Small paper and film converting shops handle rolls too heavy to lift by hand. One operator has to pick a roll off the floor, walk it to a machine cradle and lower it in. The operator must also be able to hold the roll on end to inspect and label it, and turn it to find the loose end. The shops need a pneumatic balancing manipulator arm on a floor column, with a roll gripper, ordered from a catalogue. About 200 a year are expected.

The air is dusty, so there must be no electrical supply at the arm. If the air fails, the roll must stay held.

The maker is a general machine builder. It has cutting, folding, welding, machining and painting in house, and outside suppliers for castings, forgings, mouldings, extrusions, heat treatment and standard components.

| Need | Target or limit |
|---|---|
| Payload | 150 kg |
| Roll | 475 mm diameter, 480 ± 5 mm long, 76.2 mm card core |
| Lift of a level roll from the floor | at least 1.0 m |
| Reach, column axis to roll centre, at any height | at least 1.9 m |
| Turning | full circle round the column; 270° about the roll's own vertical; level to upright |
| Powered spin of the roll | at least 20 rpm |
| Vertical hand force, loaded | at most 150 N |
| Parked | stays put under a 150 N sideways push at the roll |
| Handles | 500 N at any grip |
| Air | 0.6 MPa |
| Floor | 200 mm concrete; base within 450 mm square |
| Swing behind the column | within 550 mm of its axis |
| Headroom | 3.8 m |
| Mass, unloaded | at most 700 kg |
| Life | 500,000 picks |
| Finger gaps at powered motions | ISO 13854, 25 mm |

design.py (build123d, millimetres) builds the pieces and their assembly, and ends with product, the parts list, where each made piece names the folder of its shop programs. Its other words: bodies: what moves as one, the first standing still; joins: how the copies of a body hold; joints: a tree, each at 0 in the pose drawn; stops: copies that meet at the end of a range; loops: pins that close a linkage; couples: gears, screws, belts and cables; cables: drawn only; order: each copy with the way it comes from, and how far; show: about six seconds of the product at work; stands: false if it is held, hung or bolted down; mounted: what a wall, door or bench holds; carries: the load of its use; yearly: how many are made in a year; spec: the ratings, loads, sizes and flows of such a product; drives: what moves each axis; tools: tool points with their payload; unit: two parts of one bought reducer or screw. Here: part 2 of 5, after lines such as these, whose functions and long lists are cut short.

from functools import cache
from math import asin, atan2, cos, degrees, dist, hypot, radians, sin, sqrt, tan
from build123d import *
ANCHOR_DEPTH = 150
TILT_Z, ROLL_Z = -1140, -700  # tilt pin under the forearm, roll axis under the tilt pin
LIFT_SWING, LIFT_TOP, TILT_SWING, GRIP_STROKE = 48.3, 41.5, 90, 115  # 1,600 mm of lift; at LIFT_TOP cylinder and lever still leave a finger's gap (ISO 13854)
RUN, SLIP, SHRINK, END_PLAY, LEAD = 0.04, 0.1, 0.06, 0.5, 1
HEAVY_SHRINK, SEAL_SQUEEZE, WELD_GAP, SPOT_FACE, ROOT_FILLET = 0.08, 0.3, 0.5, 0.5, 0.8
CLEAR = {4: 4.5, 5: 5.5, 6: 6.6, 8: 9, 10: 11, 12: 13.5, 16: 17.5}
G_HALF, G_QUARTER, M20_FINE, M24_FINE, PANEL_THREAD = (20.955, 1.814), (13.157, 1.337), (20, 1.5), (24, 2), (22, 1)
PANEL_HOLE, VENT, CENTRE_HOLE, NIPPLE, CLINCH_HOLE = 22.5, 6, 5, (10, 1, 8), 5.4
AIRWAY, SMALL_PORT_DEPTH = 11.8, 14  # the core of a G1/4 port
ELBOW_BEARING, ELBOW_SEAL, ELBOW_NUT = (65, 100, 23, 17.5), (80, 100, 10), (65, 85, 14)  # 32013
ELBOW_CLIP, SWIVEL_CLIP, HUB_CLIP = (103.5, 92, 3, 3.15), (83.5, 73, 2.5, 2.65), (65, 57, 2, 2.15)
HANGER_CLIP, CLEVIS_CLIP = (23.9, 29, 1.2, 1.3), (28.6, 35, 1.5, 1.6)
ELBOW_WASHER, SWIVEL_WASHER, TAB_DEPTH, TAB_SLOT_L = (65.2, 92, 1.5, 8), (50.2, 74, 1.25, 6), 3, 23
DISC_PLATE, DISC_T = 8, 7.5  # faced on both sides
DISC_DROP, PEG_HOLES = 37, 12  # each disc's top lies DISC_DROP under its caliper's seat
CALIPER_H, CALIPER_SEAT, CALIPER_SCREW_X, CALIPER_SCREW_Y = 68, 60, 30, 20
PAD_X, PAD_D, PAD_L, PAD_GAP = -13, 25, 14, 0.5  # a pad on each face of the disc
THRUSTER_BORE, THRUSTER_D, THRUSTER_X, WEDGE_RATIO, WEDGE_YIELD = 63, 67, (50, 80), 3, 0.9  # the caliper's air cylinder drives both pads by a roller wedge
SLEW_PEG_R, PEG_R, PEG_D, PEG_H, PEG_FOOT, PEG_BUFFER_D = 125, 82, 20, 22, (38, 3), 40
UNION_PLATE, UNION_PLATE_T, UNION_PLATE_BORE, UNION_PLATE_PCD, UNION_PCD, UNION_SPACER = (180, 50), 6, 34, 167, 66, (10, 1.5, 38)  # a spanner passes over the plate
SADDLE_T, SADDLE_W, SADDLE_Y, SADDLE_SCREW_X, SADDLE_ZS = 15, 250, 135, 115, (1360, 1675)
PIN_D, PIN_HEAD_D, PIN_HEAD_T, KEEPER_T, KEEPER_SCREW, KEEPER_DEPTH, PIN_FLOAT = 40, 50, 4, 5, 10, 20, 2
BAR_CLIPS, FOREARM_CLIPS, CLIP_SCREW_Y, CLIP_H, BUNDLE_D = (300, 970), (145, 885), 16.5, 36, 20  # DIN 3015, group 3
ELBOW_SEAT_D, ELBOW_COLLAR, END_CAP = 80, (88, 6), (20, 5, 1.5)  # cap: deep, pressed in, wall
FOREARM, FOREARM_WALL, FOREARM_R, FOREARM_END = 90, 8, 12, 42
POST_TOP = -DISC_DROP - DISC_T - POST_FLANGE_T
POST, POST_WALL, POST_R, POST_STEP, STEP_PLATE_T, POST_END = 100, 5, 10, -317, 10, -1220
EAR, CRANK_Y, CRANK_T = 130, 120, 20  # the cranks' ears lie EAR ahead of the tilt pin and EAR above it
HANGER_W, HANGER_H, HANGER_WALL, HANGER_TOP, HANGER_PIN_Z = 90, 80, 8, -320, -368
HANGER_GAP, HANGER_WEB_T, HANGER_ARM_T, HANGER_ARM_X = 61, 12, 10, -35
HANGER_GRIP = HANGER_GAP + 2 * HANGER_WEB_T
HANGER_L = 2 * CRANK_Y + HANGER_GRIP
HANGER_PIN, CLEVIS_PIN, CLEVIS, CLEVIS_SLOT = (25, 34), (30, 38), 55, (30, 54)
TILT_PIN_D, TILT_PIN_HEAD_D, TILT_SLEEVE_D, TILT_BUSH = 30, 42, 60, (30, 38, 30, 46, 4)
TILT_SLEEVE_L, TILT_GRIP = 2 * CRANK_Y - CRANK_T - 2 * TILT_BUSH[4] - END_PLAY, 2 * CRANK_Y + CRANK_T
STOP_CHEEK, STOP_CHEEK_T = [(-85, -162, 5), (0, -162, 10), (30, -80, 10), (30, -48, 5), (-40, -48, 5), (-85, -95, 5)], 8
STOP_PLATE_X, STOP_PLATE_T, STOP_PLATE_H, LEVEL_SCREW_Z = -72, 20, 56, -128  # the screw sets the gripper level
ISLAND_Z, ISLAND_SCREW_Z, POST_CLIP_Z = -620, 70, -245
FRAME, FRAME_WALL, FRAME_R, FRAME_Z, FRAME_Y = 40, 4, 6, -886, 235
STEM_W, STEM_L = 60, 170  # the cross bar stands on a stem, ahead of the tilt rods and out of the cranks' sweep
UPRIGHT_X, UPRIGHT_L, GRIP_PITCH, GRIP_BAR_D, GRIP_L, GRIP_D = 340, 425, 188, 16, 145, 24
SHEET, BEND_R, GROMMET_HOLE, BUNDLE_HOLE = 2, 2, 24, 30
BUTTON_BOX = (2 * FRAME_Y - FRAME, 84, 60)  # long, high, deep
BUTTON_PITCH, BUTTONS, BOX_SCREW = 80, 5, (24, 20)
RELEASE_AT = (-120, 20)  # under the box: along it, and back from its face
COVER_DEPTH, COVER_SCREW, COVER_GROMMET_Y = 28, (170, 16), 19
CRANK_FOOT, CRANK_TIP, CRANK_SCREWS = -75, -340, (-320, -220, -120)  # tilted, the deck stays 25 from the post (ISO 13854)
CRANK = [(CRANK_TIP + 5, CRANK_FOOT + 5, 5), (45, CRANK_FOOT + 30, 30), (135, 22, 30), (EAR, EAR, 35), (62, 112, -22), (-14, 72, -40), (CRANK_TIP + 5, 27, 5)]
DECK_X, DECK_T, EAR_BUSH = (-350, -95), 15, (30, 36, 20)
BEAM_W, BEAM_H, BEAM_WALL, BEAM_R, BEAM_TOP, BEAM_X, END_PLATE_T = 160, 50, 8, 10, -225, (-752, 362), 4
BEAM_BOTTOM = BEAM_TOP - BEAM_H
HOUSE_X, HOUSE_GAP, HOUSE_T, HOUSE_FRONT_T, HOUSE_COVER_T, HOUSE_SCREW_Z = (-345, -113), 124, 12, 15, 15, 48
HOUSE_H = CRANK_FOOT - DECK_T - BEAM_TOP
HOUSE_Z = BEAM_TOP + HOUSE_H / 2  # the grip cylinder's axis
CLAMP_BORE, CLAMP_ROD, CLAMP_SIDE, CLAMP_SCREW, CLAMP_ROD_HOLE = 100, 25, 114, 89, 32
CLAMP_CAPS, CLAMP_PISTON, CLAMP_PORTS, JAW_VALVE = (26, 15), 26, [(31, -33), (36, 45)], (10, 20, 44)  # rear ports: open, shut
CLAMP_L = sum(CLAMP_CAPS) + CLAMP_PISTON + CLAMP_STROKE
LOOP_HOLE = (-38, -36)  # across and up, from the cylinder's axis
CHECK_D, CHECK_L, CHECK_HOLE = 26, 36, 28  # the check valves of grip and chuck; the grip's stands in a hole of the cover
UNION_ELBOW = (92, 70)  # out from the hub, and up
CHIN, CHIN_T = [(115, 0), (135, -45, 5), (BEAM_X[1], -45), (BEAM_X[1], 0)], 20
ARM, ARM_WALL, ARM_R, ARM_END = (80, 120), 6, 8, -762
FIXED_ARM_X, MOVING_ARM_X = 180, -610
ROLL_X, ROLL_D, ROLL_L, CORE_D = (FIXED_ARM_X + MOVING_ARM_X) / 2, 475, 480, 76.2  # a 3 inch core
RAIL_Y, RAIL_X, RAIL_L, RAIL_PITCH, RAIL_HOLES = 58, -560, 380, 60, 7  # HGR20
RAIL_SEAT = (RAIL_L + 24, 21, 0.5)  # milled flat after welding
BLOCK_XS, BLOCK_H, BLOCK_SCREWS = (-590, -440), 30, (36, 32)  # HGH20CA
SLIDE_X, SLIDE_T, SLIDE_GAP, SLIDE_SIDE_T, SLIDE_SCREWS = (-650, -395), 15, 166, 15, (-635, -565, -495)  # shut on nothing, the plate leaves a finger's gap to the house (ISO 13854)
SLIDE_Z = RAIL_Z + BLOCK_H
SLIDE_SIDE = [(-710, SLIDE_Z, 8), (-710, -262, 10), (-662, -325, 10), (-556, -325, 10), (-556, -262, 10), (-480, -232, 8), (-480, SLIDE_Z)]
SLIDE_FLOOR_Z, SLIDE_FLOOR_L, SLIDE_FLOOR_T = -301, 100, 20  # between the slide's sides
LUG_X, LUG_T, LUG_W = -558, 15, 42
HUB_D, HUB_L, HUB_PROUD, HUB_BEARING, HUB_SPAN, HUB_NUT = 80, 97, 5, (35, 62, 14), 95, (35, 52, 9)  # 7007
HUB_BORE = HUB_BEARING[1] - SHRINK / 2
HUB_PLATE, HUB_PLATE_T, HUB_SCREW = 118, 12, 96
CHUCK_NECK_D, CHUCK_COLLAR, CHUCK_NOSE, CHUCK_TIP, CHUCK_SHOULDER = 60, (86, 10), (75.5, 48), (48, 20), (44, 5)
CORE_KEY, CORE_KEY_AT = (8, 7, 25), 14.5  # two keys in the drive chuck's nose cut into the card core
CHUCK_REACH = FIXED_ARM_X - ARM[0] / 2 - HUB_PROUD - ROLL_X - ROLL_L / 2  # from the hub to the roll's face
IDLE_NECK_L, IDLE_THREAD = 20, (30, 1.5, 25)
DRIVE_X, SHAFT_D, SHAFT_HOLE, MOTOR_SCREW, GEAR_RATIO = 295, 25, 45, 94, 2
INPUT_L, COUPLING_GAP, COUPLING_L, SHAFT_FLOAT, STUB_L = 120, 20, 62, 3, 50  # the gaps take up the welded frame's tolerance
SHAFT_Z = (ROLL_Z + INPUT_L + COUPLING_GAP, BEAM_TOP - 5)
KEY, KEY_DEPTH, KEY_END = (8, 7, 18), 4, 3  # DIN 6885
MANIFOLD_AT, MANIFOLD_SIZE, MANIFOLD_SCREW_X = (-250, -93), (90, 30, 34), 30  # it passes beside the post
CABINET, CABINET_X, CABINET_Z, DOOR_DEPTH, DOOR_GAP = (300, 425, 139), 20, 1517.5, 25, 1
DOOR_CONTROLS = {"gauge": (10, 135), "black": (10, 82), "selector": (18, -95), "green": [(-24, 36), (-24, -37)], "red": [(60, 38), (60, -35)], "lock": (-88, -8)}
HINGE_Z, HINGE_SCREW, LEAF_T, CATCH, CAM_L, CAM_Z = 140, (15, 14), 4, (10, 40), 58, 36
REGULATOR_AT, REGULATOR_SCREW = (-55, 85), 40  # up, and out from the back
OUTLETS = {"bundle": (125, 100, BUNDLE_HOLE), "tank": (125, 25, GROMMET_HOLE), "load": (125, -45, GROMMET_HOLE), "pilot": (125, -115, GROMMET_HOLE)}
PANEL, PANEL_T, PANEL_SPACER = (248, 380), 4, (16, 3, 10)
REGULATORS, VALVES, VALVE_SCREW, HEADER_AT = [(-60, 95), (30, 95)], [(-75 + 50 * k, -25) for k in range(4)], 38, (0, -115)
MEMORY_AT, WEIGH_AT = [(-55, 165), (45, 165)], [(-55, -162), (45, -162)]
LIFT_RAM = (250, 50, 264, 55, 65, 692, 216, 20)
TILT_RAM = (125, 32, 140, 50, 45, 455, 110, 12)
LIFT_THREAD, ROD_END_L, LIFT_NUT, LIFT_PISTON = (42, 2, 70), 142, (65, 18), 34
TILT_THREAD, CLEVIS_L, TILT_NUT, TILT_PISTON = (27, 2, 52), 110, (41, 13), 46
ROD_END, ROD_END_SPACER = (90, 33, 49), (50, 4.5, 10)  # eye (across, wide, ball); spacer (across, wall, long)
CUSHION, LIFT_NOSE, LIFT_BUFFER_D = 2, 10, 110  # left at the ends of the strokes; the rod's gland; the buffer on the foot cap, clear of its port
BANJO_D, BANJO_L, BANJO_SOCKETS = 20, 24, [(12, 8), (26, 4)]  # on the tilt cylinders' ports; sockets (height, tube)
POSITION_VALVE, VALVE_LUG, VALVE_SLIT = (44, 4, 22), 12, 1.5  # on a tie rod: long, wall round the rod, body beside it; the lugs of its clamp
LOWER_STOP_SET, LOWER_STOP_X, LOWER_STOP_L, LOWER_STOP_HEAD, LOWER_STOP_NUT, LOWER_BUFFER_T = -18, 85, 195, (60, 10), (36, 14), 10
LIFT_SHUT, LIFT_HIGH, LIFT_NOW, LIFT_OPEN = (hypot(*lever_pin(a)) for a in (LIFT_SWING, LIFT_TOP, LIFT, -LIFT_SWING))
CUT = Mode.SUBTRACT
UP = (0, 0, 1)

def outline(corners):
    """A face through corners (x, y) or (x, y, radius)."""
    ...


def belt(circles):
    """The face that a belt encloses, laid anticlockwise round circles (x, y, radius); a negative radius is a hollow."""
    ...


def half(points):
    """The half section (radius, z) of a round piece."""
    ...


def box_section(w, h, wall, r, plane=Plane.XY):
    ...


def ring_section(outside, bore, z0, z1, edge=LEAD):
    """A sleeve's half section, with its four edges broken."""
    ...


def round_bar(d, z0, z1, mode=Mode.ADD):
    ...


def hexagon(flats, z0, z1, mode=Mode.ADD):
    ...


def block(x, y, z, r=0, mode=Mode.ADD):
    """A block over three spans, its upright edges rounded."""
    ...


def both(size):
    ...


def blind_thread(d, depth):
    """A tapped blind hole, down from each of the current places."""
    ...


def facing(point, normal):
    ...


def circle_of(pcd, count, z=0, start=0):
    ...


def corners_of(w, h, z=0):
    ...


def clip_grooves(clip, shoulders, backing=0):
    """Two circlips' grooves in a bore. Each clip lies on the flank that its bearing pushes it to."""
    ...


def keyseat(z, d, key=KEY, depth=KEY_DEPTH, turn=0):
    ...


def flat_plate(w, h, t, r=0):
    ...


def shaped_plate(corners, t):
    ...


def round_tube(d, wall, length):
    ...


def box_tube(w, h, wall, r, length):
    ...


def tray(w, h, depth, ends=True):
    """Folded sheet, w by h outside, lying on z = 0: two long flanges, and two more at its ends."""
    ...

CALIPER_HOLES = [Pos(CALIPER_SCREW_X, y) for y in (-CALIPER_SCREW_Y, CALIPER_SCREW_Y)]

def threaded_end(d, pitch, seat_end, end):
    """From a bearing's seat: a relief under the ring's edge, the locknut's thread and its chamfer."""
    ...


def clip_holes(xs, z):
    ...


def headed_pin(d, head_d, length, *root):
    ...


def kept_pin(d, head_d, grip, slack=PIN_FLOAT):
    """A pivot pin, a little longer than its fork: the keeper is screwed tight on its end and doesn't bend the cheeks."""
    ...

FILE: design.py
def make_upper_post():
    with BuildPart() as post:
        add(box_tube(FOREARM, FOREARM, POST_WALL, POST_R, POST_TOP - POST_STEP))
        with Locations([facing((x, FOREARM / 2, POST_CLIP_Z - POST_STEP), (0, 1, 0)) for x in both(2 * CLIP_SCREW_Y)]):
            Hole(6 / 2, POST_WALL + 2)
    return post.part


def make_step_plate():
    return flat_plate(POST, POST, STEP_PLATE_T, POST_R)


def make_lower_post():
    with BuildPart() as post:
        add(box_tube(POST, POST, POST_WALL, POST_R, POST_STEP - STEP_PLATE_T - POST_END))
        with Locations(facing((0, 0, TILT_Z - POST_END), (0, 1, 0))):
            Hole((TILT_SLEEVE_D + 2 * SLIP) / 2, POST)
        with Locations([facing((0, POST / 2, ISLAND_Z - POST_END + z), (0, 1, 0)) for z in (-ISLAND_SCREW_Z, ISLAND_SCREW_Z)]):
            Hole(4 / 2, POST_WALL + 2)
    return post.part


def make_hanger_channel():
    w, inner = HANGER_W / 2, HANGER_W / 2 - HANGER_WALL
    with BuildPart() as channel:
        extrude(outline([(-w, 0), (w, 0), (w, HANGER_H), (inner, HANGER_H), (inner, HANGER_WALL), (-inner, HANGER_WALL), (-inner, HANGER_H), (-w, HANGER_H)]), HANGER_L, dir=UP)
    return channel.part


def make_hanger_web():
    with BuildPart() as web:
        block(both(HANGER_W - 2 * HANGER_WALL - WELD_GAP), (HANGER_TOP - HANGER_H - HANGER_PIN_Z, HANGER_TOP - HANGER_WALL - HANGER_PIN_Z), (0, HANGER_WEB_T))
        Hole(HANGER_PIN[0] / 2)
    return web.part


def make_hanger_arm():
    front, low, top = EAR - HANGER_W / 2, HANGER_TOP - HANGER_H + 5, HANGER_TOP - 5
    return shaped_plate([(HANGER_ARM_X, low - 45, 8), (20, low - 45, 8), (45, low, 8), (front, low), (front, top), (HANGER_ARM_X, top, 8)], HANGER_ARM_T)


def clipped_pin(size, clip, grip):
    groove = -grip - END_PLAY
    with BuildPart() as pin:
        add(headed_pin(*size, grip + 6))
        revolve(half([(clip[0] / 2, groove), (size[0], groove), (size[0], groove - clip[3]), (clip[0] / 2, groove - clip[3])]), Axis.Z, mode=CUT)
    return pin.part


def make_hanger_pin():
    return clipped_pin(HANGER_PIN, HANGER_CLIP, HANGER_GRIP)


def make_clevis_pin():
    return clipped_pin(CLEVIS_PIN, CLEVIS_CLIP, CLEVIS)


def make_tilt_sleeve():
    with BuildPart() as sleeve:
        revolve(half(ring_section(TILT_SLEEVE_D, TILT_BUSH[1], *both(TILT_SLEEVE_L))), Axis.Z)
    return sleeve.part


def make_tilt_pin():
    return kept_pin(TILT_PIN_D, TILT_PIN_HEAD_D, TILT_GRIP, 2 * END_PLAY)


def make_stop_cheek():
    return shaped_plate(STOP_CHEEK, STOP_CHEEK_T)


def make_stop_plate():
    with BuildPart() as plate:
        block(both(STOP_PLATE_H), both(POST), (0, STOP_PLATE_T))
        Hole(12 / 2)
    return plate.part


# ---- Handles
BUTTON_XS = [(k - (BUTTONS - 1) / 2) * BUTTON_PITCH for k in range(BUTTONS)]
GRIP_ZS = (-GRIP_PITCH, 0, GRIP_PITCH)
BOX_FRONT = UPRIGHT_X + FRAME / 2
RELEASE_HOLE = Pos(RELEASE_AT[0], BUTTON_BOX[1] / 2, RELEASE_AT[1]) * Rot(-90, 0, 0)


def frame_tube(length):
    return box_tube(FRAME, FRAME, FRAME_WALL, FRAME_R, length)


def make_frame_stem():
    with BuildPart() as stem:
        add(box_tube(FRAME, STEM_W, FRAME_WALL, FRAME_R, STEM_L))
        with Locations(facing((FRAME / 2, 0, STEM_L / 2), (1, 0, 0))):
            Hole(VENT / 2, FRAME_WALL + 2)  # vent
    return stem.part


def make_frame_cross_bar():
    with BuildPart() as bar:
        add(frame_tube(2 * FRAME_Y - FRAME))
        with Locations(facing((0, -FRAME / 2, FRAME_Y / 2), (0, 1, 0))):
            Hole(VENT / 2, FRAME_WALL + 2)  # vent
    return bar.part


def make_frame_side_bar():
    return frame_tube(UPRIGHT_X - FRAME / 2)


def make_upright():
    with BuildPart() as tube:
        add(Pos(0, 0, -UPRIGHT_L / 2) * frame_tube(UPRIGHT_L))
        with Locations([facing((0, FRAME / 2, z), (0, 1, 0)) for z in GRIP_ZS]):
            Hole((GRIP_BAR_D + WELD_GAP) / 2, FRAME_WALL + 2)
        with Locations([facing((0, 0, z), (0, 1, 0)) for z in (-BOX_SCREW[0], BOX_SCREW[0])]):
            Hole(CLEAR[4] / 2, FRAME)
    return tube.part


def make_grip_bar():
    with BuildPart() as bar:
        round_bar(GRIP_BAR_D, 0, FRAME - FRAME_WALL + GRIP_L - 5)
    return bar.part


def make_button_box():
    long, high, deep = BUTTON_BOX
    with BuildPart() as box:
        add(tray(long, high, deep))
        with Locations([(x, 0) for x in BUTTON_XS]):
            Hole(PANEL_HOLE / 2, 2 * SHEET)
        with Locations(RELEASE_HOLE):
            Hole(PANEL_HOLE / 2, 2 * SHEET)
        with Locations([facing((0, y, BOX_SCREW[1]), (1, 0, 0)) for y in (-BOX_SCREW[0], BOX_SCREW[0])]):
            Hole(CLINCH_HOLE / 2, long)
        with Locations([facing((x, 0, deep + SHEET + BEND_R - COVER_SCREW[1]), (0, 1, 0)) for x in (-COVER_SCREW[0], COVER_SCREW[0])]):
            Hole(CLINCH_HOLE / 2, high)
    return box.part


def make_button_cover():
    long, high, _ = BUTTON_BOX
    with BuildPart() as cover:
        add(tray(long - 2 * SHEET, high + 2 * SHEET, COVER_DEPTH, ends=False))
        with Locations((0, COVER_GROMMET_Y)):
            Hole(BUNDLE_HOLE / 2)
        with Locations([facing((x, 0, COVER_SCREW[1]), (0, 1, 0)) for x in (-COVER_SCREW[0], COVER_SCREW[0])]):
            Hole(CLEAR[4] / 2, high)
    return cover.part


# ---- Gripper
DECK_HOLES = [Pos(x, y) for x in CRANK_SCREWS for y in (-CRANK_Y, CRANK_Y)]
MANIFOLD_HOLES = [Pos(x, 0) for x in (-MANIFOLD_SCREW_X, MANIFOLD_SCREW_X)]
RAIL_HOLE_XS = [(k - (RAIL_HOLES - 1) / 2) * RAIL_PITCH for k in range(RAIL_HOLES)]
RAIL_SCREWS = [Pos(RAIL_X + x, y) for x in RAIL_HOLE_XS for y in (-RAIL_Y, RAIL_Y)]
BLOCKS = [Pos(x, y) for x in BLOCK_XS for y in (-RAIL_Y, RAIL_Y)]
BLOCK_HOLES = [place * corner for place in BLOCKS for corner in corners_of(*BLOCK_SCREWS)]
SLIDE_HOLES = [Pos(x, y) for x in SLIDE_SCREWS for y in both(SLIDE_GAP + SLIDE_SIDE_T)]
COVER_HOLES = corners_of(2 * HOUSE_SCREW_Z, HOUSE_GAP + HOUSE_T)
HUB_SHOULDERS = (HUB_BEARING[2], HUB_SPAN - HUB_BEARING[2])


def make_bell_crank():
    with BuildPart() as crank:
        extrude(belt(CRANK), CRANK_T, dir=UP)
        Hole(TILT_PIN_D / 2)
        with Locations((EAR, EAR)):
            Hole(EAR_BUSH[1] / 2)
        with Locations([facing((x, CRANK_FOOT, CRANK_T / 2), (0, -1, 0)) for x in CRANK_SCREWS]):
            blind_thread(10, 23)
    return crank.part


def make_deck_plate():
    with BuildPart() as deck:
        block(DECK_X, both(2 * CRANK_Y + CRANK_T + 4), (0, DECK_T), 5)
        with Locations(DECK_HOLES):
            Hole(CLEAR[10] / 2)
        with Locations([Pos(*MANIFOLD_AT) * place for place in MANIFOLD_HOLES]):
            Hole(6 / 2)
    return deck.part


def make_beam():
    with BuildPart() as beam:
        extrude(box_section(BEAM_W, BEAM_H, BEAM_WALL, BEAM_R, Plane.YZ.offset(BEAM_X[0])), BEAM_X[1] - BEAM_X[0])
        with Locations((DRIVE_X, 0)):
            Hole(SHAFT_HOLE / 2)
        with Locations([Pos(0, 0, BEAM_H / 2) * place for place in RAIL_SCREWS]):
            Hole(5 / 2, BEAM_WALL + 2)
        with BuildSketch(Plane.XY.offset(BEAM_H / 2)):
            with Locations((RAIL_X, -RAIL_Y), (RAIL_X, RAIL_Y)):
                SlotOverall(*RAIL_SEAT[:2])
        extrude(amount=-RAIL_SEAT[2], mode=CUT)
        with Locations([Pos(DRIVE_X, 0, BEAM_H / 2) * place for place in corners_of(MOTOR_SCREW, MOTOR_SCREW)]):
            Hole(6 / 2, BEAM_WALL + 2)
    return beam.part


def make_beam_cap():
    return flat_plate(BEAM_H - 4, BEAM_W - 4, END_PLATE_T, BEAM_R - 2)


def make_beam_end_plate():
    return flat_plate(BEAM_H - CHIN[1][1] - 4, BEAM_W - 4, END_PLATE_T, BEAM_R - 2)


def make_chin_plate():
    return shaped_plate(CHIN, CHIN_T)


def make_house_side():
    with BuildPart() as side:
        block(HOUSE_X, both(HOUSE_H), (0, HOUSE_T))
        with Locations([facing((HOUSE_X[1], y, HOUSE_T / 2), (1, 0, 0)) for y in (-HOUSE_SCREW_Z, HOUSE_SCREW_Z)]):
            blind_thread(6, 14)
    return side.part


def make_house_front():
    with BuildPart() as front:
        block(both(HOUSE_H), both(HOUSE_GAP), (0, HOUSE_FRONT_T))
        Hole(CLAMP_ROD_HOLE / 2)
        with Locations(corners_of(CLAMP_SCREW, CLAMP_SCREW)):
            Hole(CLEAR[10] / 2)
    return front.part


def make_house_cover():
    with BuildPart() as cover:
        block(both(HOUSE_H - 16), both(HOUSE_GAP + 2 * HOUSE_T + 6), (0, HOUSE_COVER_T), 5)
        with Locations(COVER_HOLES):
            Hole(CLEAR[6] / 2)
        with Locations((-LOOP_HOLE[1], LOOP_HOLE[0])):
            Hole(GROMMET_HOLE / 2)
        with Locations(CLAMP_PORTS[1]):
            Hole(CHECK_HOLE / 2)
    return cover.part


def jaw_arm(top):
    with BuildPart() as arm:
        add(box_tube(*ARM, ARM_WALL, ARM_R, top - ARM_END))
        with Locations(facing((0, 0, ROLL_Z - ARM_END), (1, 0, 0))):
            Hole((HUB_D + 2 * SLIP) / 2, ARM[0])
        with Locations(facing((0, ARM[1] / 2, ARM[1]), (0, 1, 0))):
            Hole(VENT / 2, ARM_WALL + 2)  # vent
    return arm.part


def make_fixed_jaw():
    return jaw_arm(BEAM_BOTTOM)


def make_moving_jaw():
    return jaw_arm(SLIDE_FLOOR_Z)


def make_jaw_cap():
    return flat_plate(ARM[0] - 4, ARM[1] - 4, END_PLATE_T, ARM_R - 2)


def make_hub():
    with BuildPart() as hub:
        revolve(half(ring_section(HUB_D, HUB_BORE, 0, HUB_L)), Axis.Z)
        clip_grooves(HUB_CLIP, HUB_SHOULDERS)
    return hub.part


def make_hub_plate():
    with BuildPart() as plate:
        block(both(HUB_PLATE), both(HUB_PLATE), (0, HUB_PLATE_T), 8)
        Hole((HUB_D + 3 * SLIP) / 2)
        with Locations(corners_of(HUB_SCREW, HUB_SCREW)):
            Hole(8 / 2)
    return plate.part


def make_slide_side():
    with BuildPart() as side:
        extrude(outline(SLIDE_SIDE), SLIDE_SIDE_T, dir=UP)
        with Locations([facing((x, SLIDE_Z, SLIDE_SIDE_T / 2), (0, 1, 0)) for x in SLIDE_SCREWS]):
            blind_thread(8, 18)
    return side.part


def make_slide_floor():
    return flat_plate(SLIDE_FLOOR_L, SLIDE_GAP, SLIDE_FLOOR_T)


def make_slide_plate():
    with BuildPart() as plate:
        block(SLIDE_X, both(SLIDE_GAP + 2 * SLIDE_SIDE_T + 4), (0, SLIDE_T), 5)
        with Locations(BLOCK_HOLES):
            Hole(CLEAR[5] / 2)
        with Locations(SLIDE_HOLES):
            Hole(CLEAR[8] / 2)
    return plate.part


def make_rod_lug():
    foot, w = SLIDE_Z + SLIDE_T - HOUSE_Z, LUG_W / 2
    with BuildPart() as lug:
        extrude(outline([(foot, -w), (30, -w, 10), (30, w, 10), (foot, w)]), LUG_T, dir=UP)
        Hole(M20_FINE[0] / 2 + 1)
    return lug.part


def chuck_shank():
    """From the neck, through both bearings, to the end of the locknut's thread."""
    neck, shoulder, seat = CHUCK_NECK_D / 2, CHUCK_SHOULDER[0] / 2, HUB_BEARING[0] / 2
    return [(neck, -CHUCK_SHOULDER[1] - LEAD), (neck - LEAD, -CHUCK_SHOULDER[1]), (shoulder, -CHUCK_SHOULDER[1]), (shoulder, 0), (seat, 0), *threaded_end(2 * seat, 1.5, HUB_SPAN, SHANK_L)]


SHANK_L = HUB_SPAN + HUB_NUT[2] + 2
STUB_KEY_Z, CORE_KEY_Z = SHANK_L + STUB_L / 2, -CHUCK_REACH - CORE_KEY_AT
CORE_KEY_SEAT = (CORE_KEY[0] - SHRINK / 2, *CORE_KEY[1:])  # P9


def make_drive_chuck():
    nose, collar, stub = CHUCK_NOSE[0] / 2, CHUCK_COLLAR[0] / 2, (SHAFT_D - RUN) / 2
    tip, face, back, end = -CHUCK_REACH - CHUCK_NOSE[1], -CHUCK_REACH, CHUCK_COLLAR[1] - CHUCK_REACH, SHANK_L + STUB_L
    with BuildPart() as chuck:
        revolve(half([(0, tip), (CHUCK_TIP[0] / 2, tip), (nose, tip + CHUCK_TIP[1]), (nose, face), (collar, face), (collar, back - LEAD), (collar - LEAD, back), (CHUCK_NECK_D / 2, back),
                      *chuck_shank(), (stub, SHANK_L), (stub, end - LEAD), (stub - LEAD, end), (CENTRE_HOLE * tan(radians(30)), end), (0, end - CENTRE_HOLE)]), Axis.Z)
        keyseat(STUB_KEY_Z, SHAFT_D)
        for turn in (0, 180):
            keyseat(CORE_KEY_Z, CHUCK_NOSE[0], CORE_KEY_SEAT, turn=turn)
    return chuck.part


def make_idle_spindle():
    d, pitch, length = IDLE_THREAD
    face = -CHUCK_SHOULDER[1] - IDLE_NECK_L
    with BuildPart() as spindle:
        revolve(half([(0, face - length), *threaded_end(d, pitch, face - 3, face - length)[:0:-1], (CHUCK_NECK_D / 2, face), *chuck_shank(), (0, SHANK_L)]), Axis.Z)
        Hole(AIRWAY / 2)  # air for the chuck
        with Locations((0, 0, SHANK_L)):
            Hole(G_QUARTER[0] / 2, SMALL_PORT_DEPTH)
    return spindle.part


SHAFT_L = SHAFT_Z[1] - SHAFT_Z[0]
SHAFT_KEY_ZS = (KEY_END + KEY[2] / 2, SHAFT_L - KEY_END - KEY[2] / 2)


def make_drive_shaft():
    with BuildPart() as shaft:
        round_bar(SHAFT_D, 0, SHAFT_L)  # bright bar, h9
        for z in SHAFT_KEY_ZS:
            keyseat(z, SHAFT_D)
    return shaft.part


# ---- Cabinet: x to the right, y up, z toward the door
MOUNT_HOLES = [Pos(x, z - CABINET_Z) for x in (-SADDLE_SCREW_X, SADDLE_SCREW_X) for z in SADDLE_ZS]
HINGE_YS = [y + dy for y in (-HINGE_Z, HINGE_Z) for dy in (-HINGE_SCREW[0], HINGE_SCREW[0])]
VALVE_HOLES = [Pos(0, y) for y in (-VALVE_SCREW, VALVE_SCREW)]
HEADER_HOLES = [Pos(x, 0) for x in (-2 * VALVE_SCREW, 2 * VALVE_SCREW)]
MEMORY_PLACES, WEIGH_PLACES = ([Pos(*at) * Rot(0, 0, 90) for at in row] for row in (MEMORY_AT, WEIGH_AT))
PANEL_HOLES = [place * hole for place in [Pos(*at) for at in REGULATORS + VALVES] + MEMORY_PLACES + WEIGH_PLACES for hole in VALVE_HOLES] + [Pos(*HEADER_AT) * hole for hole in HEADER_HOLES]
DOOR_HOLES = [*(DOOR_CONTROLS[name] for name in ("gauge", "lock", "black", "selector")), *DOOR_CONTROLS["green"], *DOOR_CONTROLS["red"]]


def make_cabinet():
    w, h, deep = CABINET
    up, out = REGULATOR_AT
    with BuildPart() as box:
        add(tray(w, h, deep))
        with Locations([Pos(-CABINET_X, 0) * place for place in MOUNT_HOLES]):
            Hole(CLEAR[8] / 2, 2 * SHEET)
        for x, y, d in OUTLETS.values():
            with Locations((x, y)):
                Hole(d / 2, 2 * SHEET)
        with Locations(facing((w / 2, up, out), (1, 0, 0))):
            Hole(PANEL_HOLE / 2, 2 * SHEET)
        with Locations([facing((w / 2, up + dy, out + dz), (1, 0, 0)) for dy in (-15, 15) for dz in (-REGULATOR_SCREW, REGULATOR_SCREW)]
                       + [facing((w / 2, y, deep - HINGE_SCREW[1]), (1, 0, 0)) for y in HINGE_YS]):
            Hole(CLINCH_HOLE / 2, 2 * SHEET)
    return box.part


def make_door():
    with BuildPart() as door:
        add(tray(*CABINET[:2], DOOR_DEPTH))
        with Locations([(-x, y) for x, y in DOOR_HOLES]):
            Hole(PANEL_HOLE / 2, 2 * SHEET)
        with Locations([facing((-CABINET[0] / 2, y, DOOR_DEPTH + DOOR_GAP - HINGE_SCREW[1]), (1, 0, 0)) for y in HINGE_YS]):
            Hole(CLINCH_HOLE / 2, 2 * SHEET)
    return door.part


def make_lock_catch():
    return flat_plate(CATCH[0], CATCH[0], CATCH[1])


def make_valve_panel():
    with BuildPart() as panel:
        block(both(PANEL[0]), both(PANEL[1]), (0, PANEL_T), 5)
        with Locations(MOUNT_HOLES):
            Hole(CLEAR[8] / 2)
        with Locations(PANEL_HOLES):
            Hole(4 / 2)
    return panel.part


def make_panel_spacer():
    return round_tube(*PANEL_SPACER)


# ---- Bought: fasteners
HEX_HEAD = {8: (13, 5.3), 12: (18, 7.5)}  # ISO 4017: across the flats, high


@cache
def cap_screw(d, length):
    head, key = {4: (7, 3), 5: (8.5, 4), 6: (10, 5), 8: (13, 6), 10: (16, 8), 12: (18, 10), 16: (24, 14)}[d]
    with BuildPart() as screw:
        revolve(half([(0, -length), (d / 2 - 0.6, -length), (d / 2, 0.6 - length), (d / 2, 0), (head / 2, 0), (head / 2, 0.9 * d), (head / 2 - 0.1 * d, d), (0, d)]), Axis.Z)
        hexagon(key, 0.45 * d, d, CUT)
    return screw.part


@cache
def sunk_screw(d, length):
    with BuildPart() as screw:
        revolve(half([(0, -length), (0.4 * d, -length), (d / 2, 0.1 * d - length), (d / 2, -0.62 * d), (1.12 * d, 0), (0, 0)]), Axis.Z)
        hexagon({6: 4, 8: 5}[d], -0.44 * d, 0, CUT)
    return screw.part


@cache
def hex_bolt(d, length):
    flats, high = HEX_HEAD[d]
    with BuildPart() as bolt:
        hexagon(flats, 0, high)
        revolve(half([(0, -length), (0.4 * d, -length), (d / 2, 0.1 * d - length), (d / 2, 0), (0, 0)]), Axis.Z)
    return bolt.part


@cache
def nut(d, flats, high):
    with BuildPart() as blank:
        hexagon(flats, 0, high)
        revolve(half([(d / 2, 0), (flats / 2 - 0.1, 0), (0.6 * flats, 0.06 * flats), (0.6 * flats, high - 0.06 * flats), (flats / 2 - 0.1, high), (d / 2, high)]), Axis.Z, mode=Mode.INTERSECT)
    return blank.part


@cache
def nylon_nut(d, flats, high, overall):
    with BuildPart() as locking:
        add(nut(d, flats, high))
        revolve(half([(d / 2, high), (0.47 * flats, high), (0.47 * flats, overall - 0.06 * flats), (0.4 * flats, overall), (d / 2, overall)]), Axis.Z)
    return locking.part


def make_clinch_nut():
    with BuildPart() as clinch:
        round_bar(7.9, 0, 2)
        round_bar(CLINCH_HOLE, -0.9, 0)
        Hole(4 / 2)
    return clinch.part


@cache
def ring(bore, outside, high):
    return round_tube(outside, (outside - bore) / 2, high)


@cache
def circlip(clip):
    """An open ring, widest at its back, with an eye at each end."""
    seat, edge = clip[0] / 2, clip[1] / 2
    width, shift = abs(edge - seat), 0.4 * (seat - edge)
    eyes = [Rot(0, 0, a) * Pos(seat + 0.5 * (edge - seat), 0) for a in (-24, 24)]
    with BuildPart() as spring:
        with BuildSketch():
            for (r, x), mode in zip(sorted([(seat, 0), (edge, shift)], reverse=True), (Mode.ADD, CUT)):
                with Locations((x, 0)):
                    Circle(r, mode=mode)
            Polygon((0, 0), (2 * seat, -2 * seat * tan(radians(24))), (2 * seat, 2 * seat * tan(radians(24))), align=None, mode=CUT)
            with Locations(eyes):
                Circle(0.49 * width)
                Circle(0.25 * width, mode=CUT)
        extrude(amount=clip[2])
    return spring.part


def make_grease_nipple():
    with BuildPart() as nipple:
        round_bar(NIPPLE[0], -5.5, 0)
        hexagon(11, 0, 3.5)
        revolve(half([(0, 3.5), (3.2, 3.5), (2.4, 7), (3.2, 9), (2.2, 11), (0, 11)]), Axis.Z)
    return nipple.part


def locknut(bore, outside, high):
    with BuildPart() as slotted:
        revolve(half([(bore / 2, 0), (outside / 2 - 4, 0), (outside / 2, 2.5), (outside / 2, high), (bore / 2, high)]), Axis.Z)
        with Locations(circle_of(outside, 4, high / 2, 45)):
            Box(6, 0.09 * outside, high, mode=CUT)
    return slotted.part


def tab_washer(bore, outside, t, slot):
    with BuildPart() as washer:
        add(ring(bore, outside, t))
        block((bore / 2 - TAB_DEPTH + 0.2, bore / 2 + 1), both(slot - 0.3), (0, t))
    return washer.part


def make_anchor_bolt():
    with BuildPart() as bolt:
        with BuildLine(Plane.XZ):
            shank = Line((0, 50), (0, 2 * 20 * sin(radians(60)) + 20 + 16 / 2 - ANCHOR_DEPTH))
            neck = JernArc(shank @ 1, shank % 1, 20, 60)
            JernArc(neck @ 1, neck % 1, 20, -260)
        with BuildSketch(Plane.XY.offset(50)):
            Circle(16 / 2)
        sweep()
    return bolt.part


def parallel_key(size, d):
    with BuildPart() as key:
        with BuildSketch(Plane(origin=(d / 2 - KEY_DEPTH, 0, 0), x_dir=UP, z_dir=(1, 0, 0))):
            SlotOverall(size[2], size[0])
        extrude(amount=size[1])
    return key.part


def keyed_bore(z0, z1):
    round_bar(SHAFT_D, z0, z1, CUT)
    block((0, SHAFT_D / 2 + 3.3), both(KEY[0]), (z0, z1), mode=CUT)


# ---- Bought: bearings and seals
def raceway(bore, outside, width, cup):
    return bore / 2 + 0.28 * (outside - bore), bore / 2 + 0.43 * (outside - bore)


def taper_cup(bore, outside, width, cup):
    small, large = raceway(bore, outside, width, cup)
    with BuildPart() as outer:
        revolve(half([(small, 0), (outside / 2 - 1.2, 0), (outside / 2, 1.2), (outside / 2, cup), (large, cup)]), Axis.Z)
    return outer.part


def taper_cone(bore, outside, width, cup):
    small, large = (r - 0.04 for r in raceway(bore, outside, width, cup))
    with BuildPart() as inner:
        revolve(half([(bore / 2, 0.5), (small - 0.5, 0.5), (small + (large - small) * 2 / cup, 2), (large, cup), (small, width), (bore / 2 + 1.2, width), (bore / 2, width - 1.2)]), Axis.Z)
    return inner.part


def ball_ring(inner):
    bore, outside, width = HUB_BEARING
    with BuildPart() as race:
        revolve(half(ring_section(45, bore, 0, width, 0.6) if inner else ring_section(outside, 45.1, 0, width, 0.6)), Axis.Z)
    return race.part


def lip_seal(bore, outside, width):
    a, b, t = (bore - SEAL_SQUEEZE) / 2, (outside + SEAL_SQUEEZE) / 2, width / 4
    with BuildPart() as seal:
        revolve(half([(b, 0), (b, width), (a + 1, width), (a, 0.3 * width), (a, 0.2 * width), (a + 1 + t, 0.2 * width), (a + 1 + t, width - t), (b - t, width - t), (b - t, 0)]), Axis.Z)
    return seal.part


def make_end_cap():
    """z = 0 is the housing's face."""
    r, (deep, pressed, t) = ELBOW_BEARING[1] / 2, END_CAP
    with BuildPart() as cap:
        revolve(half([(0, -deep), (r, -deep, 2 * t), (r, -2 * t), (r + 2 * t, -2 * t), (r + 2 * t, 0), (r, 0), (r, pressed), (r - t, pressed), (r - t, t - deep, t), (0, t - deep)]), Axis.Z)
    return cap.part


def make_tilt_bush():
    bore, outside, length, flange, lip = TILT_BUSH
    with BuildPart() as bush:
        round_bar(flange, 0, lip)
        round_bar(outside + SHRINK, lip - length, 0)
        Hole(bore / 2)
    return bush.part


def make_rail():
    with BuildPart() as rail:
        extrude(Plane.YZ * outline([(-10, 0), (10, 0), (10, 6), (7.5, 9), (7.5, 11), (10, 14), (10, 17.5), (-10, 17.5), (-10, 14), (-7.5, 11), (-7.5, 9), (-10, 6)]), RAIL_L / 2, both=True)
        with Locations([(x, 0, 17.5) for x in RAIL_HOLE_XS]):
            CounterBoreHole(6 / 2, 9.5 / 2, 8.5)
    return rail.part


def make_rail_block():
    way = [(-10.05, 0), (10.05, 0), (10.05, 6), (7.55, 9), (7.55, 11), (10.05, 14), (10.05, 17.55), (-10.05, 17.55), (-10.05, 14), (-7.55, 11), (-7.55, 9), (-10.05, 6)]
    with BuildPart() as carriage:
        block(both(50.5), both(44), (4.6, BLOCK_H))
        block(both(77.5), both(43), (4.6, BLOCK_H - 1))
        extrude(Plane.YZ * outline(way), 40, both=True, mode=CUT)
        with Locations(corners_of(*BLOCK_SCREWS, BLOCK_H)):
            Hole(5 / 2, 7)
    return carriage.part


# ---- Bought: cylinders. z runs from the foot's pin toward the rod
def ram_cap(ram, z, inner):
    """A cap from z up; its port opens into the face at inner."""
    bore, _, side, thick, _, _, pitch, tie = ram
    block(both(side), both(side), (z, z + thick), (side - pitch) / 2)
    with Locations(corners_of(pitch, pitch, z)):
        Hole(tie / 2, thick)
    with Locations(facing((0, side / 2, z + thick / 2), (0, 1, 0))):
        Hole(0.04 * bore, side / 4)
    with Locations((0, side / 4, inner)):
        Hole(0.03 * bore, thick / 2)


def ram_foot(ram, pin, eye_r, eye_w):
    with BuildPart() as cap:
        ram_cap(ram, ram[4], ram[4] + ram[3])
        with BuildSketch(Plane.XZ):
            Circle(eye_r)
            Rectangle(2 * eye_r, ram[4], align=(Align.CENTER, Align.MIN))
            Circle(pin / 2, mode=CUT)
        extrude(amount=eye_w / 2, both=True)
    return cap.part


def ram_head(ram, nose):
    _, rod, _, thick, _, end, _, _ = ram
    with BuildPart() as cap:
        ram_cap(ram, end - thick, end - thick)
        round_bar(1.8 * rod, end, end + nose)
        round_bar(rod + SLIP, end - thick, end + nose, CUT)
    return cap.part


def ram_barrel(ram):
    bore, _, _, thick, start, end, _, _ = ram
    with BuildPart() as barrel:
        round_bar(bore + 10, start + thick, end - thick)
        round_bar(bore, start, end, CUT)
    return barrel.part


def ram_tie(ram):
    with BuildPart() as tie:
        round_bar(ram[7], ram[4], ram[5])
    return tie.part

def ram_piston(ram, shut, piston, shoulder, thread):
    """Piston and rod, from the pin at the rod's end."""
    low = ram[4] + ram[3] + CUSHION - shut
    with BuildPart() as rod:
        round_bar(ram[0] - SLIP, low, low + piston)
        round_bar(ram[1], low, -shoulder)
        round_bar(thread[0], -shoulder, thread[2] - shoulder)
    return rod.part


RELAY_HOLES = [facing((x, LIFT_RAM[2] / 2, LIFT_RAM[5] - LIFT_RAM[3] / 2), (0, 1, 0)) for x in (-26, 26)]
LOWER_STOP_HOLES, LOWER_STOP_POCKET = circle_of(2 * LOWER_STOP_X, 2), LOWER_STOP_HEAD[1] + LOWER_BUFFER_T


def make_lift_head_cap():
    inner = LIFT_RAM[5] - LIFT_RAM[3]
    with BuildPart() as cap:
        add(ram_head(LIFT_RAM, LIFT_NOSE))
        with Locations(RELAY_HOLES):
            Hole(8 / 2, 18)
        with Locations([Pos(0, 0, inner) * place * Rot(180, 0, 0) for place in LOWER_STOP_HOLES]):
            CounterBoreHole(M24_FINE[0] / 2, LOWER_STOP_HEAD[0] / 2 + 1, LOWER_STOP_POCKET)
    return cap.part


def make_lower_stop_screw():
    """z = 0 is the face that carries the buffer."""
    head, high = LOWER_STOP_HEAD
    with BuildPart() as screw:
        round_bar(head, 0, high)
        round_bar(M24_FINE[0], high, high + LOWER_STOP_L)
        hexagon(12, high + LOWER_STOP_L - 12, high + LOWER_STOP_L, CUT)
    return screw.part


def make_lower_buffer():
    with BuildPart() as buffer:
        round_bar(LOWER_STOP_HEAD[0], 0, LOWER_BUFFER_T)
    return buffer.part


def valve_screw_seat(ram):
    return Pos(5, -(ram[7] + VALVE_LUG) / 2, 0) * TO_X


def position_valve(ram):
    """A screw across the slit clamps it round a tie rod; it lies on the barrel, toward -x. The piston's magnet works it; its ports are at -z."""
    (long, wall, body), r = POSITION_VALVE, ram[7] / 2
    with BuildPart() as valve:
        block((ram[0] / 2 + 5 - ram[6] / sqrt(2), r + wall), (-r - VALVE_LUG, r + body), both(long), 2)
        Hole(r)
        block(both(VALVE_SLIT), (-r - VALVE_LUG, 0), both(long), mode=CUT)
        with Locations(valve_screw_seat(ram)):
            round_bar(8, 0, r + wall, CUT)
            round_bar(CLEAR[4], -5, 0, CUT)
            round_bar(4, -14, -5, CUT)
    return valve.part


def make_lift_buffer():
    """It stands on the foot cap, and the piston meets it at the top of the lift."""
    with BuildPart() as buffer:
        round_bar(LIFT_BUFFER_D, 0, LIFT_HIGH - LIFT_SHUT + CUSHION)
    return buffer.part


# The foot cap's port and the head cap's, each with -y toward the other
TILT_PORTS = [Pos(0, TILT_RAM[2] / 2, z) * Rot(-90, 0, turn) for z, turn in ((TILT_RAM[4] + TILT_RAM[3] / 2, 0), (TILT_RAM[5] - TILT_RAM[3] / 2, 180))]


def make_tilt_foot_cap():
    with BuildPart() as cap:
        add(ram_foot(TILT_RAM, HANGER_PIN[0], HANGER_PIN[0], HANGER_GAP - 1))
        with Locations(TILT_PORTS[0]):
            Hole(G_QUARTER[0] / 2, SMALL_PORT_DEPTH)
    return cap.part


def make_tilt_head_cap():
    with BuildPart() as cap:
        add(ram_head(TILT_RAM, 25))
        with Locations(TILT_PORTS[1]):
            Hole(G_QUARTER[0] / 2, SMALL_PORT_DEPTH)
    return cap.part


def make_banjo():
    """Its push-in sockets, for the tube and for a pilot, swivel about the bolt and point along -y."""
    with BuildPart() as body:
        round_bar(G_QUARTER[0], -10, 0)
        round_bar(BANJO_D, 0, CHECK_L - 4)
        hexagon(17, CHECK_L - 4, CHECK_L)
        for z, d in BANJO_SOCKETS:
            with Locations(facing((0, 0, z), (0, -1, 0))):
                round_bar(d + 6, 0, BANJO_L)
                round_bar(d, 0, BANJO_L, CUT)
        round_bar(6, -10, BANJO_SOCKETS[1][0], CUT)
    return body.part


def make_check_valve():
    with BuildPart() as valve:
        round_bar(G_QUARTER[0], -10, 0)
        hexagon(19, 0, 10)
        round_bar(CHECK_D, 10, CHECK_L)
        Hole(6 / 2)
    return valve.part


def make_rod_end():
    with BuildPart() as eye:
        with Locations(Rot(90, 0, 0)):
            Cylinder(ROD_END[0] / 2, ROD_END[1])
            Cylinder(26, ROD_END[2])
        revolve(half([(0, -ROD_END_L), (32.5, -ROD_END_L), (32.5, -ROD_END_L + 20), (26.5, -ROD_END_L + 24), (26.5, -62), (15, -38), (0, -38)]), Axis.Z)
        round_bar(LIFT_THREAD[0], -ROD_END_L, 60 - ROD_END_L, CUT)
        with Locations(Rot(90, 0, 0)):
            Hole(PIN_D / 2)
    return eye.part


def make_clevis():
    with BuildPart() as fork:
        with BuildSketch(Plane.XZ):
            Circle(CLEVIS / 2)
            Rectangle(CLEVIS, 78, align=(Align.CENTER, Align.MAX))
            Circle(CLEVIS_PIN[0] / 2, mode=CUT)
        extrude(amount=CLEVIS / 2, both=True)
        block(both(CLEVIS), both(CLEVIS_SLOT[0]), (-CLEVIS_SLOT[1], CLEVIS), mode=CUT)
        round_bar(48, -CLEVIS_L, -78)
        round_bar(TILT_THREAD[0], -CLEVIS_L, -CLEVIS_SLOT[1], CUT)
    return fork.part


def make_grip_cylinder():
    """z runs back from its front face. Both ports are in the rear face; a passage along one corner leads to the rod's side."""
    front, rear = CLAMP_CAPS
    opening, shutting = CLAMP_PORTS
    with BuildPart() as barrel:
        block(both(CLAMP_SIDE), both(CLAMP_SIDE), (0, CLAMP_L), 12)
        round_bar(CLAMP_BORE, front, CLAMP_L - rear, CUT)
        round_bar(CLAMP_ROD + SLIP, 0, front, CUT)
        with Locations(corners_of(CLAMP_SCREW, CLAMP_SCREW)):
            Hole(10 / 2, 20)
        with Locations(opening):
            round_bar(6, CLAMP_L - rear, CLAMP_L, CUT)
        with Locations(shutting):
            round_bar(6, front - 2, CLAMP_L, CUT)
            round_bar(G_QUARTER[0], CLAMP_L - SMALL_PORT_DEPTH, CLAMP_L, CUT)
        with Locations(facing((*shutting, front + 1), (-shutting[0], -shutting[1], 0))):
            round_bar(5, 0, 20, CUT)
    return barrel.part


def make_jaw_valve():
    """The piston's magnet opens it where the jaw is shut on a roll."""
    high, wide, long = JAW_VALVE
    with BuildPart() as valve:
        block((0, high), both(wide), both(long), 2)
    return valve.part


CLAMP_FACE = HOUSE_X[0] + HOUSE_FRONT_T
ROD_NUT = (M20_FINE[0], 30, 10)
ROD_SHOULDER = LUG_X + LUG_T + ROD_NUT[2] + 5 - CLAMP_FACE
ROD_THREAD_L = LUG_T + 2 * ROD_NUT[2] + 9
PISTON_FRONT = CLAMP_CAPS[0] + CUSHION + GRIP_STROKE


def make_grip_piston():
    with BuildPart() as rod:
        round_bar(CLAMP_BORE - SLIP, PISTON_FRONT, PISTON_FRONT + CLAMP_PISTON)
        round_bar(CLAMP_ROD, ROD_SHOULDER, PISTON_FRONT)
        round_bar(M20_FINE[0], ROD_SHOULDER - ROD_THREAD_L, ROD_SHOULDER)
    return rod.part


# ---- Bought: brakes. x runs outward from the disc's rim, z = 0 is the seat
PAD_PLACES = [Pos(PAD_X, 0, PAD_GAP - DISC_DROP), Pos(PAD_X, 0, -DISC_DROP - DISC_T - PAD_GAP) * Rot(180, 0, 0)]
THRUSTER_Z = THRUSTER_D / 2 - CALIPER_H
THRUSTER_PORT = facing((THRUSTER_X[1] + 5, -16, THRUSTER_Z), (0, -1, 0))


def make_caliper():
    with BuildPart() as body:
        extrude(belt([(PAD_X, 0, 17), (18, -22, 10), (40, -22, 10), (40, 22, 10), (18, 22, 10)]), CALIPER_H, dir=(0, 0, -1))
        block((-40, 4), both(80), (-DISC_DROP - DISC_T - 3, 3 - DISC_DROP), mode=CUT)
        block((-40, 0), both(80), (-8, 0), mode=CUT)
        with Locations(PAD_PLACES):
            round_bar(PAD_D + SLIP, 0, PAD_L, CUT)
        with Locations(facing((0, 0, THRUSTER_Z), (1, 0, 0))):
            round_bar(THRUSTER_D, *THRUSTER_X)
        with Locations(THRUSTER_PORT):
            round_bar(12, -22, 0)  # elbow fitting
        with Locations([Pos(0, 0, -CALIPER_H) * place * Rot(180, 0, 0) for place in CALIPER_HOLES]):
            CounterBoreHole(CLEAR[8] / 2, 15 / 2, CALIPER_H - CALIPER_SEAT)
    return body.part


def make_brake_pad():
    with BuildPart() as pad:
        round_bar(PAD_D, 0, PAD_L)
    return pad.part


def make_peg_buffer():
    with BuildPart() as buffer:
        revolve(half(ring_section(PEG_BUFFER_D, PEG_D - 2 * SEAL_SQUEEZE, PEG_FOOT[1], PEG_H, 1.5)), Axis.Z)
    return buffer.part


# ---- Bought: roll drive
def make_air_motor():
    with BuildPart() as motor:
        block(both(118), both(118), (0, 12), 12)
        revolve(half([(0, 12), (47, 12), (47, 62), (40, 66), (40, 76), (50, 80), (50, 185), (52, 185), (52, 226), (43, 236), (0, 236)]), Axis.Z)
        block(both(64), (-92, -40), (112, 176), 6)
        round_bar(38 + SLIP, 0, 40, CUT)
        round_bar(50 + SLIP, 24, 40, CUT)
        with Locations(corners_of(MOTOR_SCREW, MOTOR_SCREW)):
            Hole(CLEAR[6] / 2)
    return motor.part


def make_motor_shaft():
    end = SHAFT_Z[1] - BEAM_TOP
    with BuildPart() as shaft:
        round_bar(38, end - 30, 39.9)
        round_bar(50, 24 + SLIP, 39.9)  # its bearing
        keyed_bore(end - 30, end + SHAFT_FLOAT)
    return shaft.part


GEAR_FACE = FIXED_ARM_X + ARM[0] / 2 + HUB_PLATE_T
GEAR_AXIS = DRIVE_X - GEAR_FACE
GEAR_INPUT = facing((0, 0, GEAR_AXIS), (-1, 0, 0))
BEVEL = (30, 44)  # radii of the crown wheel's pitch cone


def make_gearbox():
    """z runs out from its flange, -x up."""
    with BuildPart() as case:
        block(both(HUB_PLATE), both(HUB_PLATE), (0, 10), 10)
        revolve(half([(0, 10), (46, 10), (46, 22), (56, 28), (56, 100), (44, 118), (28, 118), (28, 126), (0, 126)]), Axis.Z)
        with Locations(GEAR_INPUT):
            round_bar(62, 0, 86)
            round_bar(70, 86, 96)
            round_bar(SHAFT_D + SLIP, 0, 96, CUT)
        round_bar(100, 32, 88, CUT)
        round_bar(HUB_NUT[1] + 4, 0, 10, CUT)
        round_bar(40 + SLIP, 0, 90, CUT)
        with Locations(corners_of(HUB_SCREW, HUB_SCREW)):
            Hole(CLEAR[8] / 2)
    return case.part


def make_gearbox_output():
    start, (toe, wheel) = SHANK_L - HUB_L, BEVEL
    with BuildPart() as shaft:
        revolve(half([(0, start), (20, start), (20, 34), (wheel, 34), (wheel, GEAR_AXIS - wheel / GEAR_RATIO), (toe, GEAR_AXIS - toe / GEAR_RATIO), (20, GEAR_AXIS - toe / GEAR_RATIO), (20, 89.9), (0, 89.9)]), Axis.Z)
        keyed_bore(start, start + STUB_L + SHAFT_FLOAT)
    return shaft.part


def make_gearbox_input():
    end, (toe, wheel) = INPUT_L, BEVEL
    with BuildPart() as shaft:
        revolve(half([(0, toe), (toe / GEAR_RATIO - SLIP, toe), (wheel / GEAR_RATIO - SLIP, wheel), (SHAFT_D / 2, wheel), (SHAFT_D / 2, end), (0, end)]), Axis.Z)
        block((0, SHAFT_D / 2 + 3), both(KEY[0]), (end - 22, end - 2))
    return shaft.part


def make_coupling():
    low, top = both(COUPLING_L)
    with BuildPart() as coupling:
        revolve(half([(0, low), (30, low), (30, low + 15), (40, low + 15), (40, top - 3), (37, top), (0, top)]), Axis.Z)
        keyed_bore(low, top)
    return coupling.part


def make_air_chuck():
    """z runs from the spindle's face toward the roll."""
    face, nose = CHUCK_REACH - CHUCK_SHOULDER[1] - IDLE_NECK_L, CHUCK_NOSE[0] / 2
    with BuildPart() as chuck:
        revolve(half([(0, 0), (CHUCK_NECK_D / 2, 0), (CHUCK_NECK_D / 2, face - CHUCK_COLLAR[1]), (CHUCK_COLLAR[0] / 2, face - CHUCK_COLLAR[1]), (CHUCK_COLLAR[0] / 2, face),
                      (nose, face), (nose, face + CHUCK_NOSE[1] - CHUCK_TIP[1]), (CHUCK_TIP[0] / 2, face + CHUCK_NOSE[1]), (0, face + CHUCK_NOSE[1])]), Axis.Z)
        with Locations(circle_of(CORE_D - 4.2, 3, face + 15)):
            Box(3.6, 8, 22)
        round_bar(IDLE_THREAD[0], 0, IDLE_THREAD[2] + 3, CUT)
        round_bar(8, 0, face + 16, CUT)
    return chuck.part


def make_roll():
    with BuildPart() as roll:
        round_bar(ROLL_D, *both(ROLL_L))
        Hole(CORE_D / 2)
        block(both(CHUCK_NOSE[0] + 2 * (CORE_KEY[1] - KEY_DEPTH) + SLIP), both(CORE_KEY[0] + SLIP), (ROLL_L / 2 - CORE_KEY_AT - CORE_KEY[2] / 2, ROLL_L / 2), mode=CUT)  # where the keys have cut in
    return roll.part


# ---- Bought: air parts
def union_rotor(thread, collar, shank, length):
    """z runs away from the face that it screws into."""
    with BuildPart() as rotor:
        round_bar(thread[0], -12, 0)
        hexagon(collar, 0, 14)
        round_bar(shank, 14, length)
        Hole(0.3 * thread[0])
    return rotor.part


def make_slew_union():
    with BuildPart() as body:
        revolve(half([(6, 84), (11, 84), (11, 66), (25, 62), (25, 6), (40, 6), (40, 0), (10.05, 0), (10.05, 40), (6, 40)]), Axis.Z)
        with Locations(circle_of(UNION_PCD, 2)):
            Hole(CLEAR[6] / 2)
    return body.part


UNION_PORT = facing((-UNION_ELBOW[1], 0, UNION_ELBOW[0]), (-1, 0, 0))


def make_chuck_union():
    """z runs out from its flange, -x up."""
    with BuildPart() as body:
        block(both(HUB_PLATE - 4), both(HUB_PLATE - 4), (0, 10), 10)
        revolve(half([(0, 10), (36, 10), (36, 30), (24, 38), (22, 112), (18, 118), (0, 118)]), Axis.Z)
        with Locations(UNION_PORT):
            round_bar(40, -UNION_ELBOW[1], 0)
            round_bar(8, -UNION_ELBOW[1], 0, CUT)
            round_bar(G_QUARTER[0], -SMALL_PORT_DEPTH, 0, CUT)
        round_bar(HUB_NUT[1] + 4, 0, 10, CUT)
        block(both(40), both(80), (10, 25), mode=CUT)  # a spanner holds the rotor here while the spindle is turned onto it
        round_bar(14 + SLIP, 0, 50, CUT)
        round_bar(8, 0, UNION_ELBOW[0], CUT)
        with Locations(corners_of(HUB_SCREW, HUB_SCREW)):
            Hole(CLEAR[8] / 2)
    return body.part


def fitting(thread, inside, flats, nose):
    with BuildPart() as body:
        round_bar(thread[0], -inside, 0)
        hexagon(flats, 0, 9)
        round_bar(nose, 9, 32)
        Hole(6)
    return body.part


def make_spindle_fitting():
    with BuildPart() as body:
        round_bar(G_QUARTER[0], -10, 0)
        round_bar(18, 0, 24)
        Hole(9 / 2)
    return body.part


def make_spindle_plug():
    with BuildPart() as stopper:
        round_bar(G_HALF[0], -9, 0)
        hexagon(10, -5, 0, CUT)
    return stopper.part


def grommet(hole, bore, wall):
    a, b = bore / 2, hole / 2
    with BuildPart() as rubber:
        revolve(half([(a, 3), (b + 1, 3), (b + 3, 0), (b, 0), (b, -wall), (b + 2, -wall), (b, -wall - 3), (a, -wall - 3)]), Axis.Z)
    return rubber.part


def make_hose_clip():
    """One of a clamp's two halves, from its parting face."""
    with BuildPart() as clip:
        block(both(30), both(50), (0, CLIP_H / 2), 4)
        with Locations(facing((0, 0, 0), (1, 0, 0))):
            Hole(BUNDLE_D / 2 + SLIP, 20)
        with Locations(clip_holes([0], CLIP_H / 2)):
            CounterBoreHole(CLEAR[6] / 2, 11 / 2, 6)
    return clip.part


def make_relay_valve():
    y, top = LIFT_RAM[2] / 2, LIFT_RAM[5]
    with BuildPart() as valve:
        block(both(72), (y, y + 20), (top - 100, top - 4))
        block(both(72), (y + 8, y + 80), (top - 315, top - 90), 8)
        with Locations(facing((0, y + 80, top - 190), (0, 1, 0))):
            round_bar(44, 0, 52)
        with Locations((-18, y + 44), (18, y + 22), (18, y + 44), (18, y + 66), (-18, y + 66)):  # supply, blocking valve, pilot, cylinder pressure, load valve
            round_bar(18, top - 335, top - 315)
        with Locations(RELAY_HOLES):
            Hole(CLEAR[8] / 2, 21)
    return valve.part
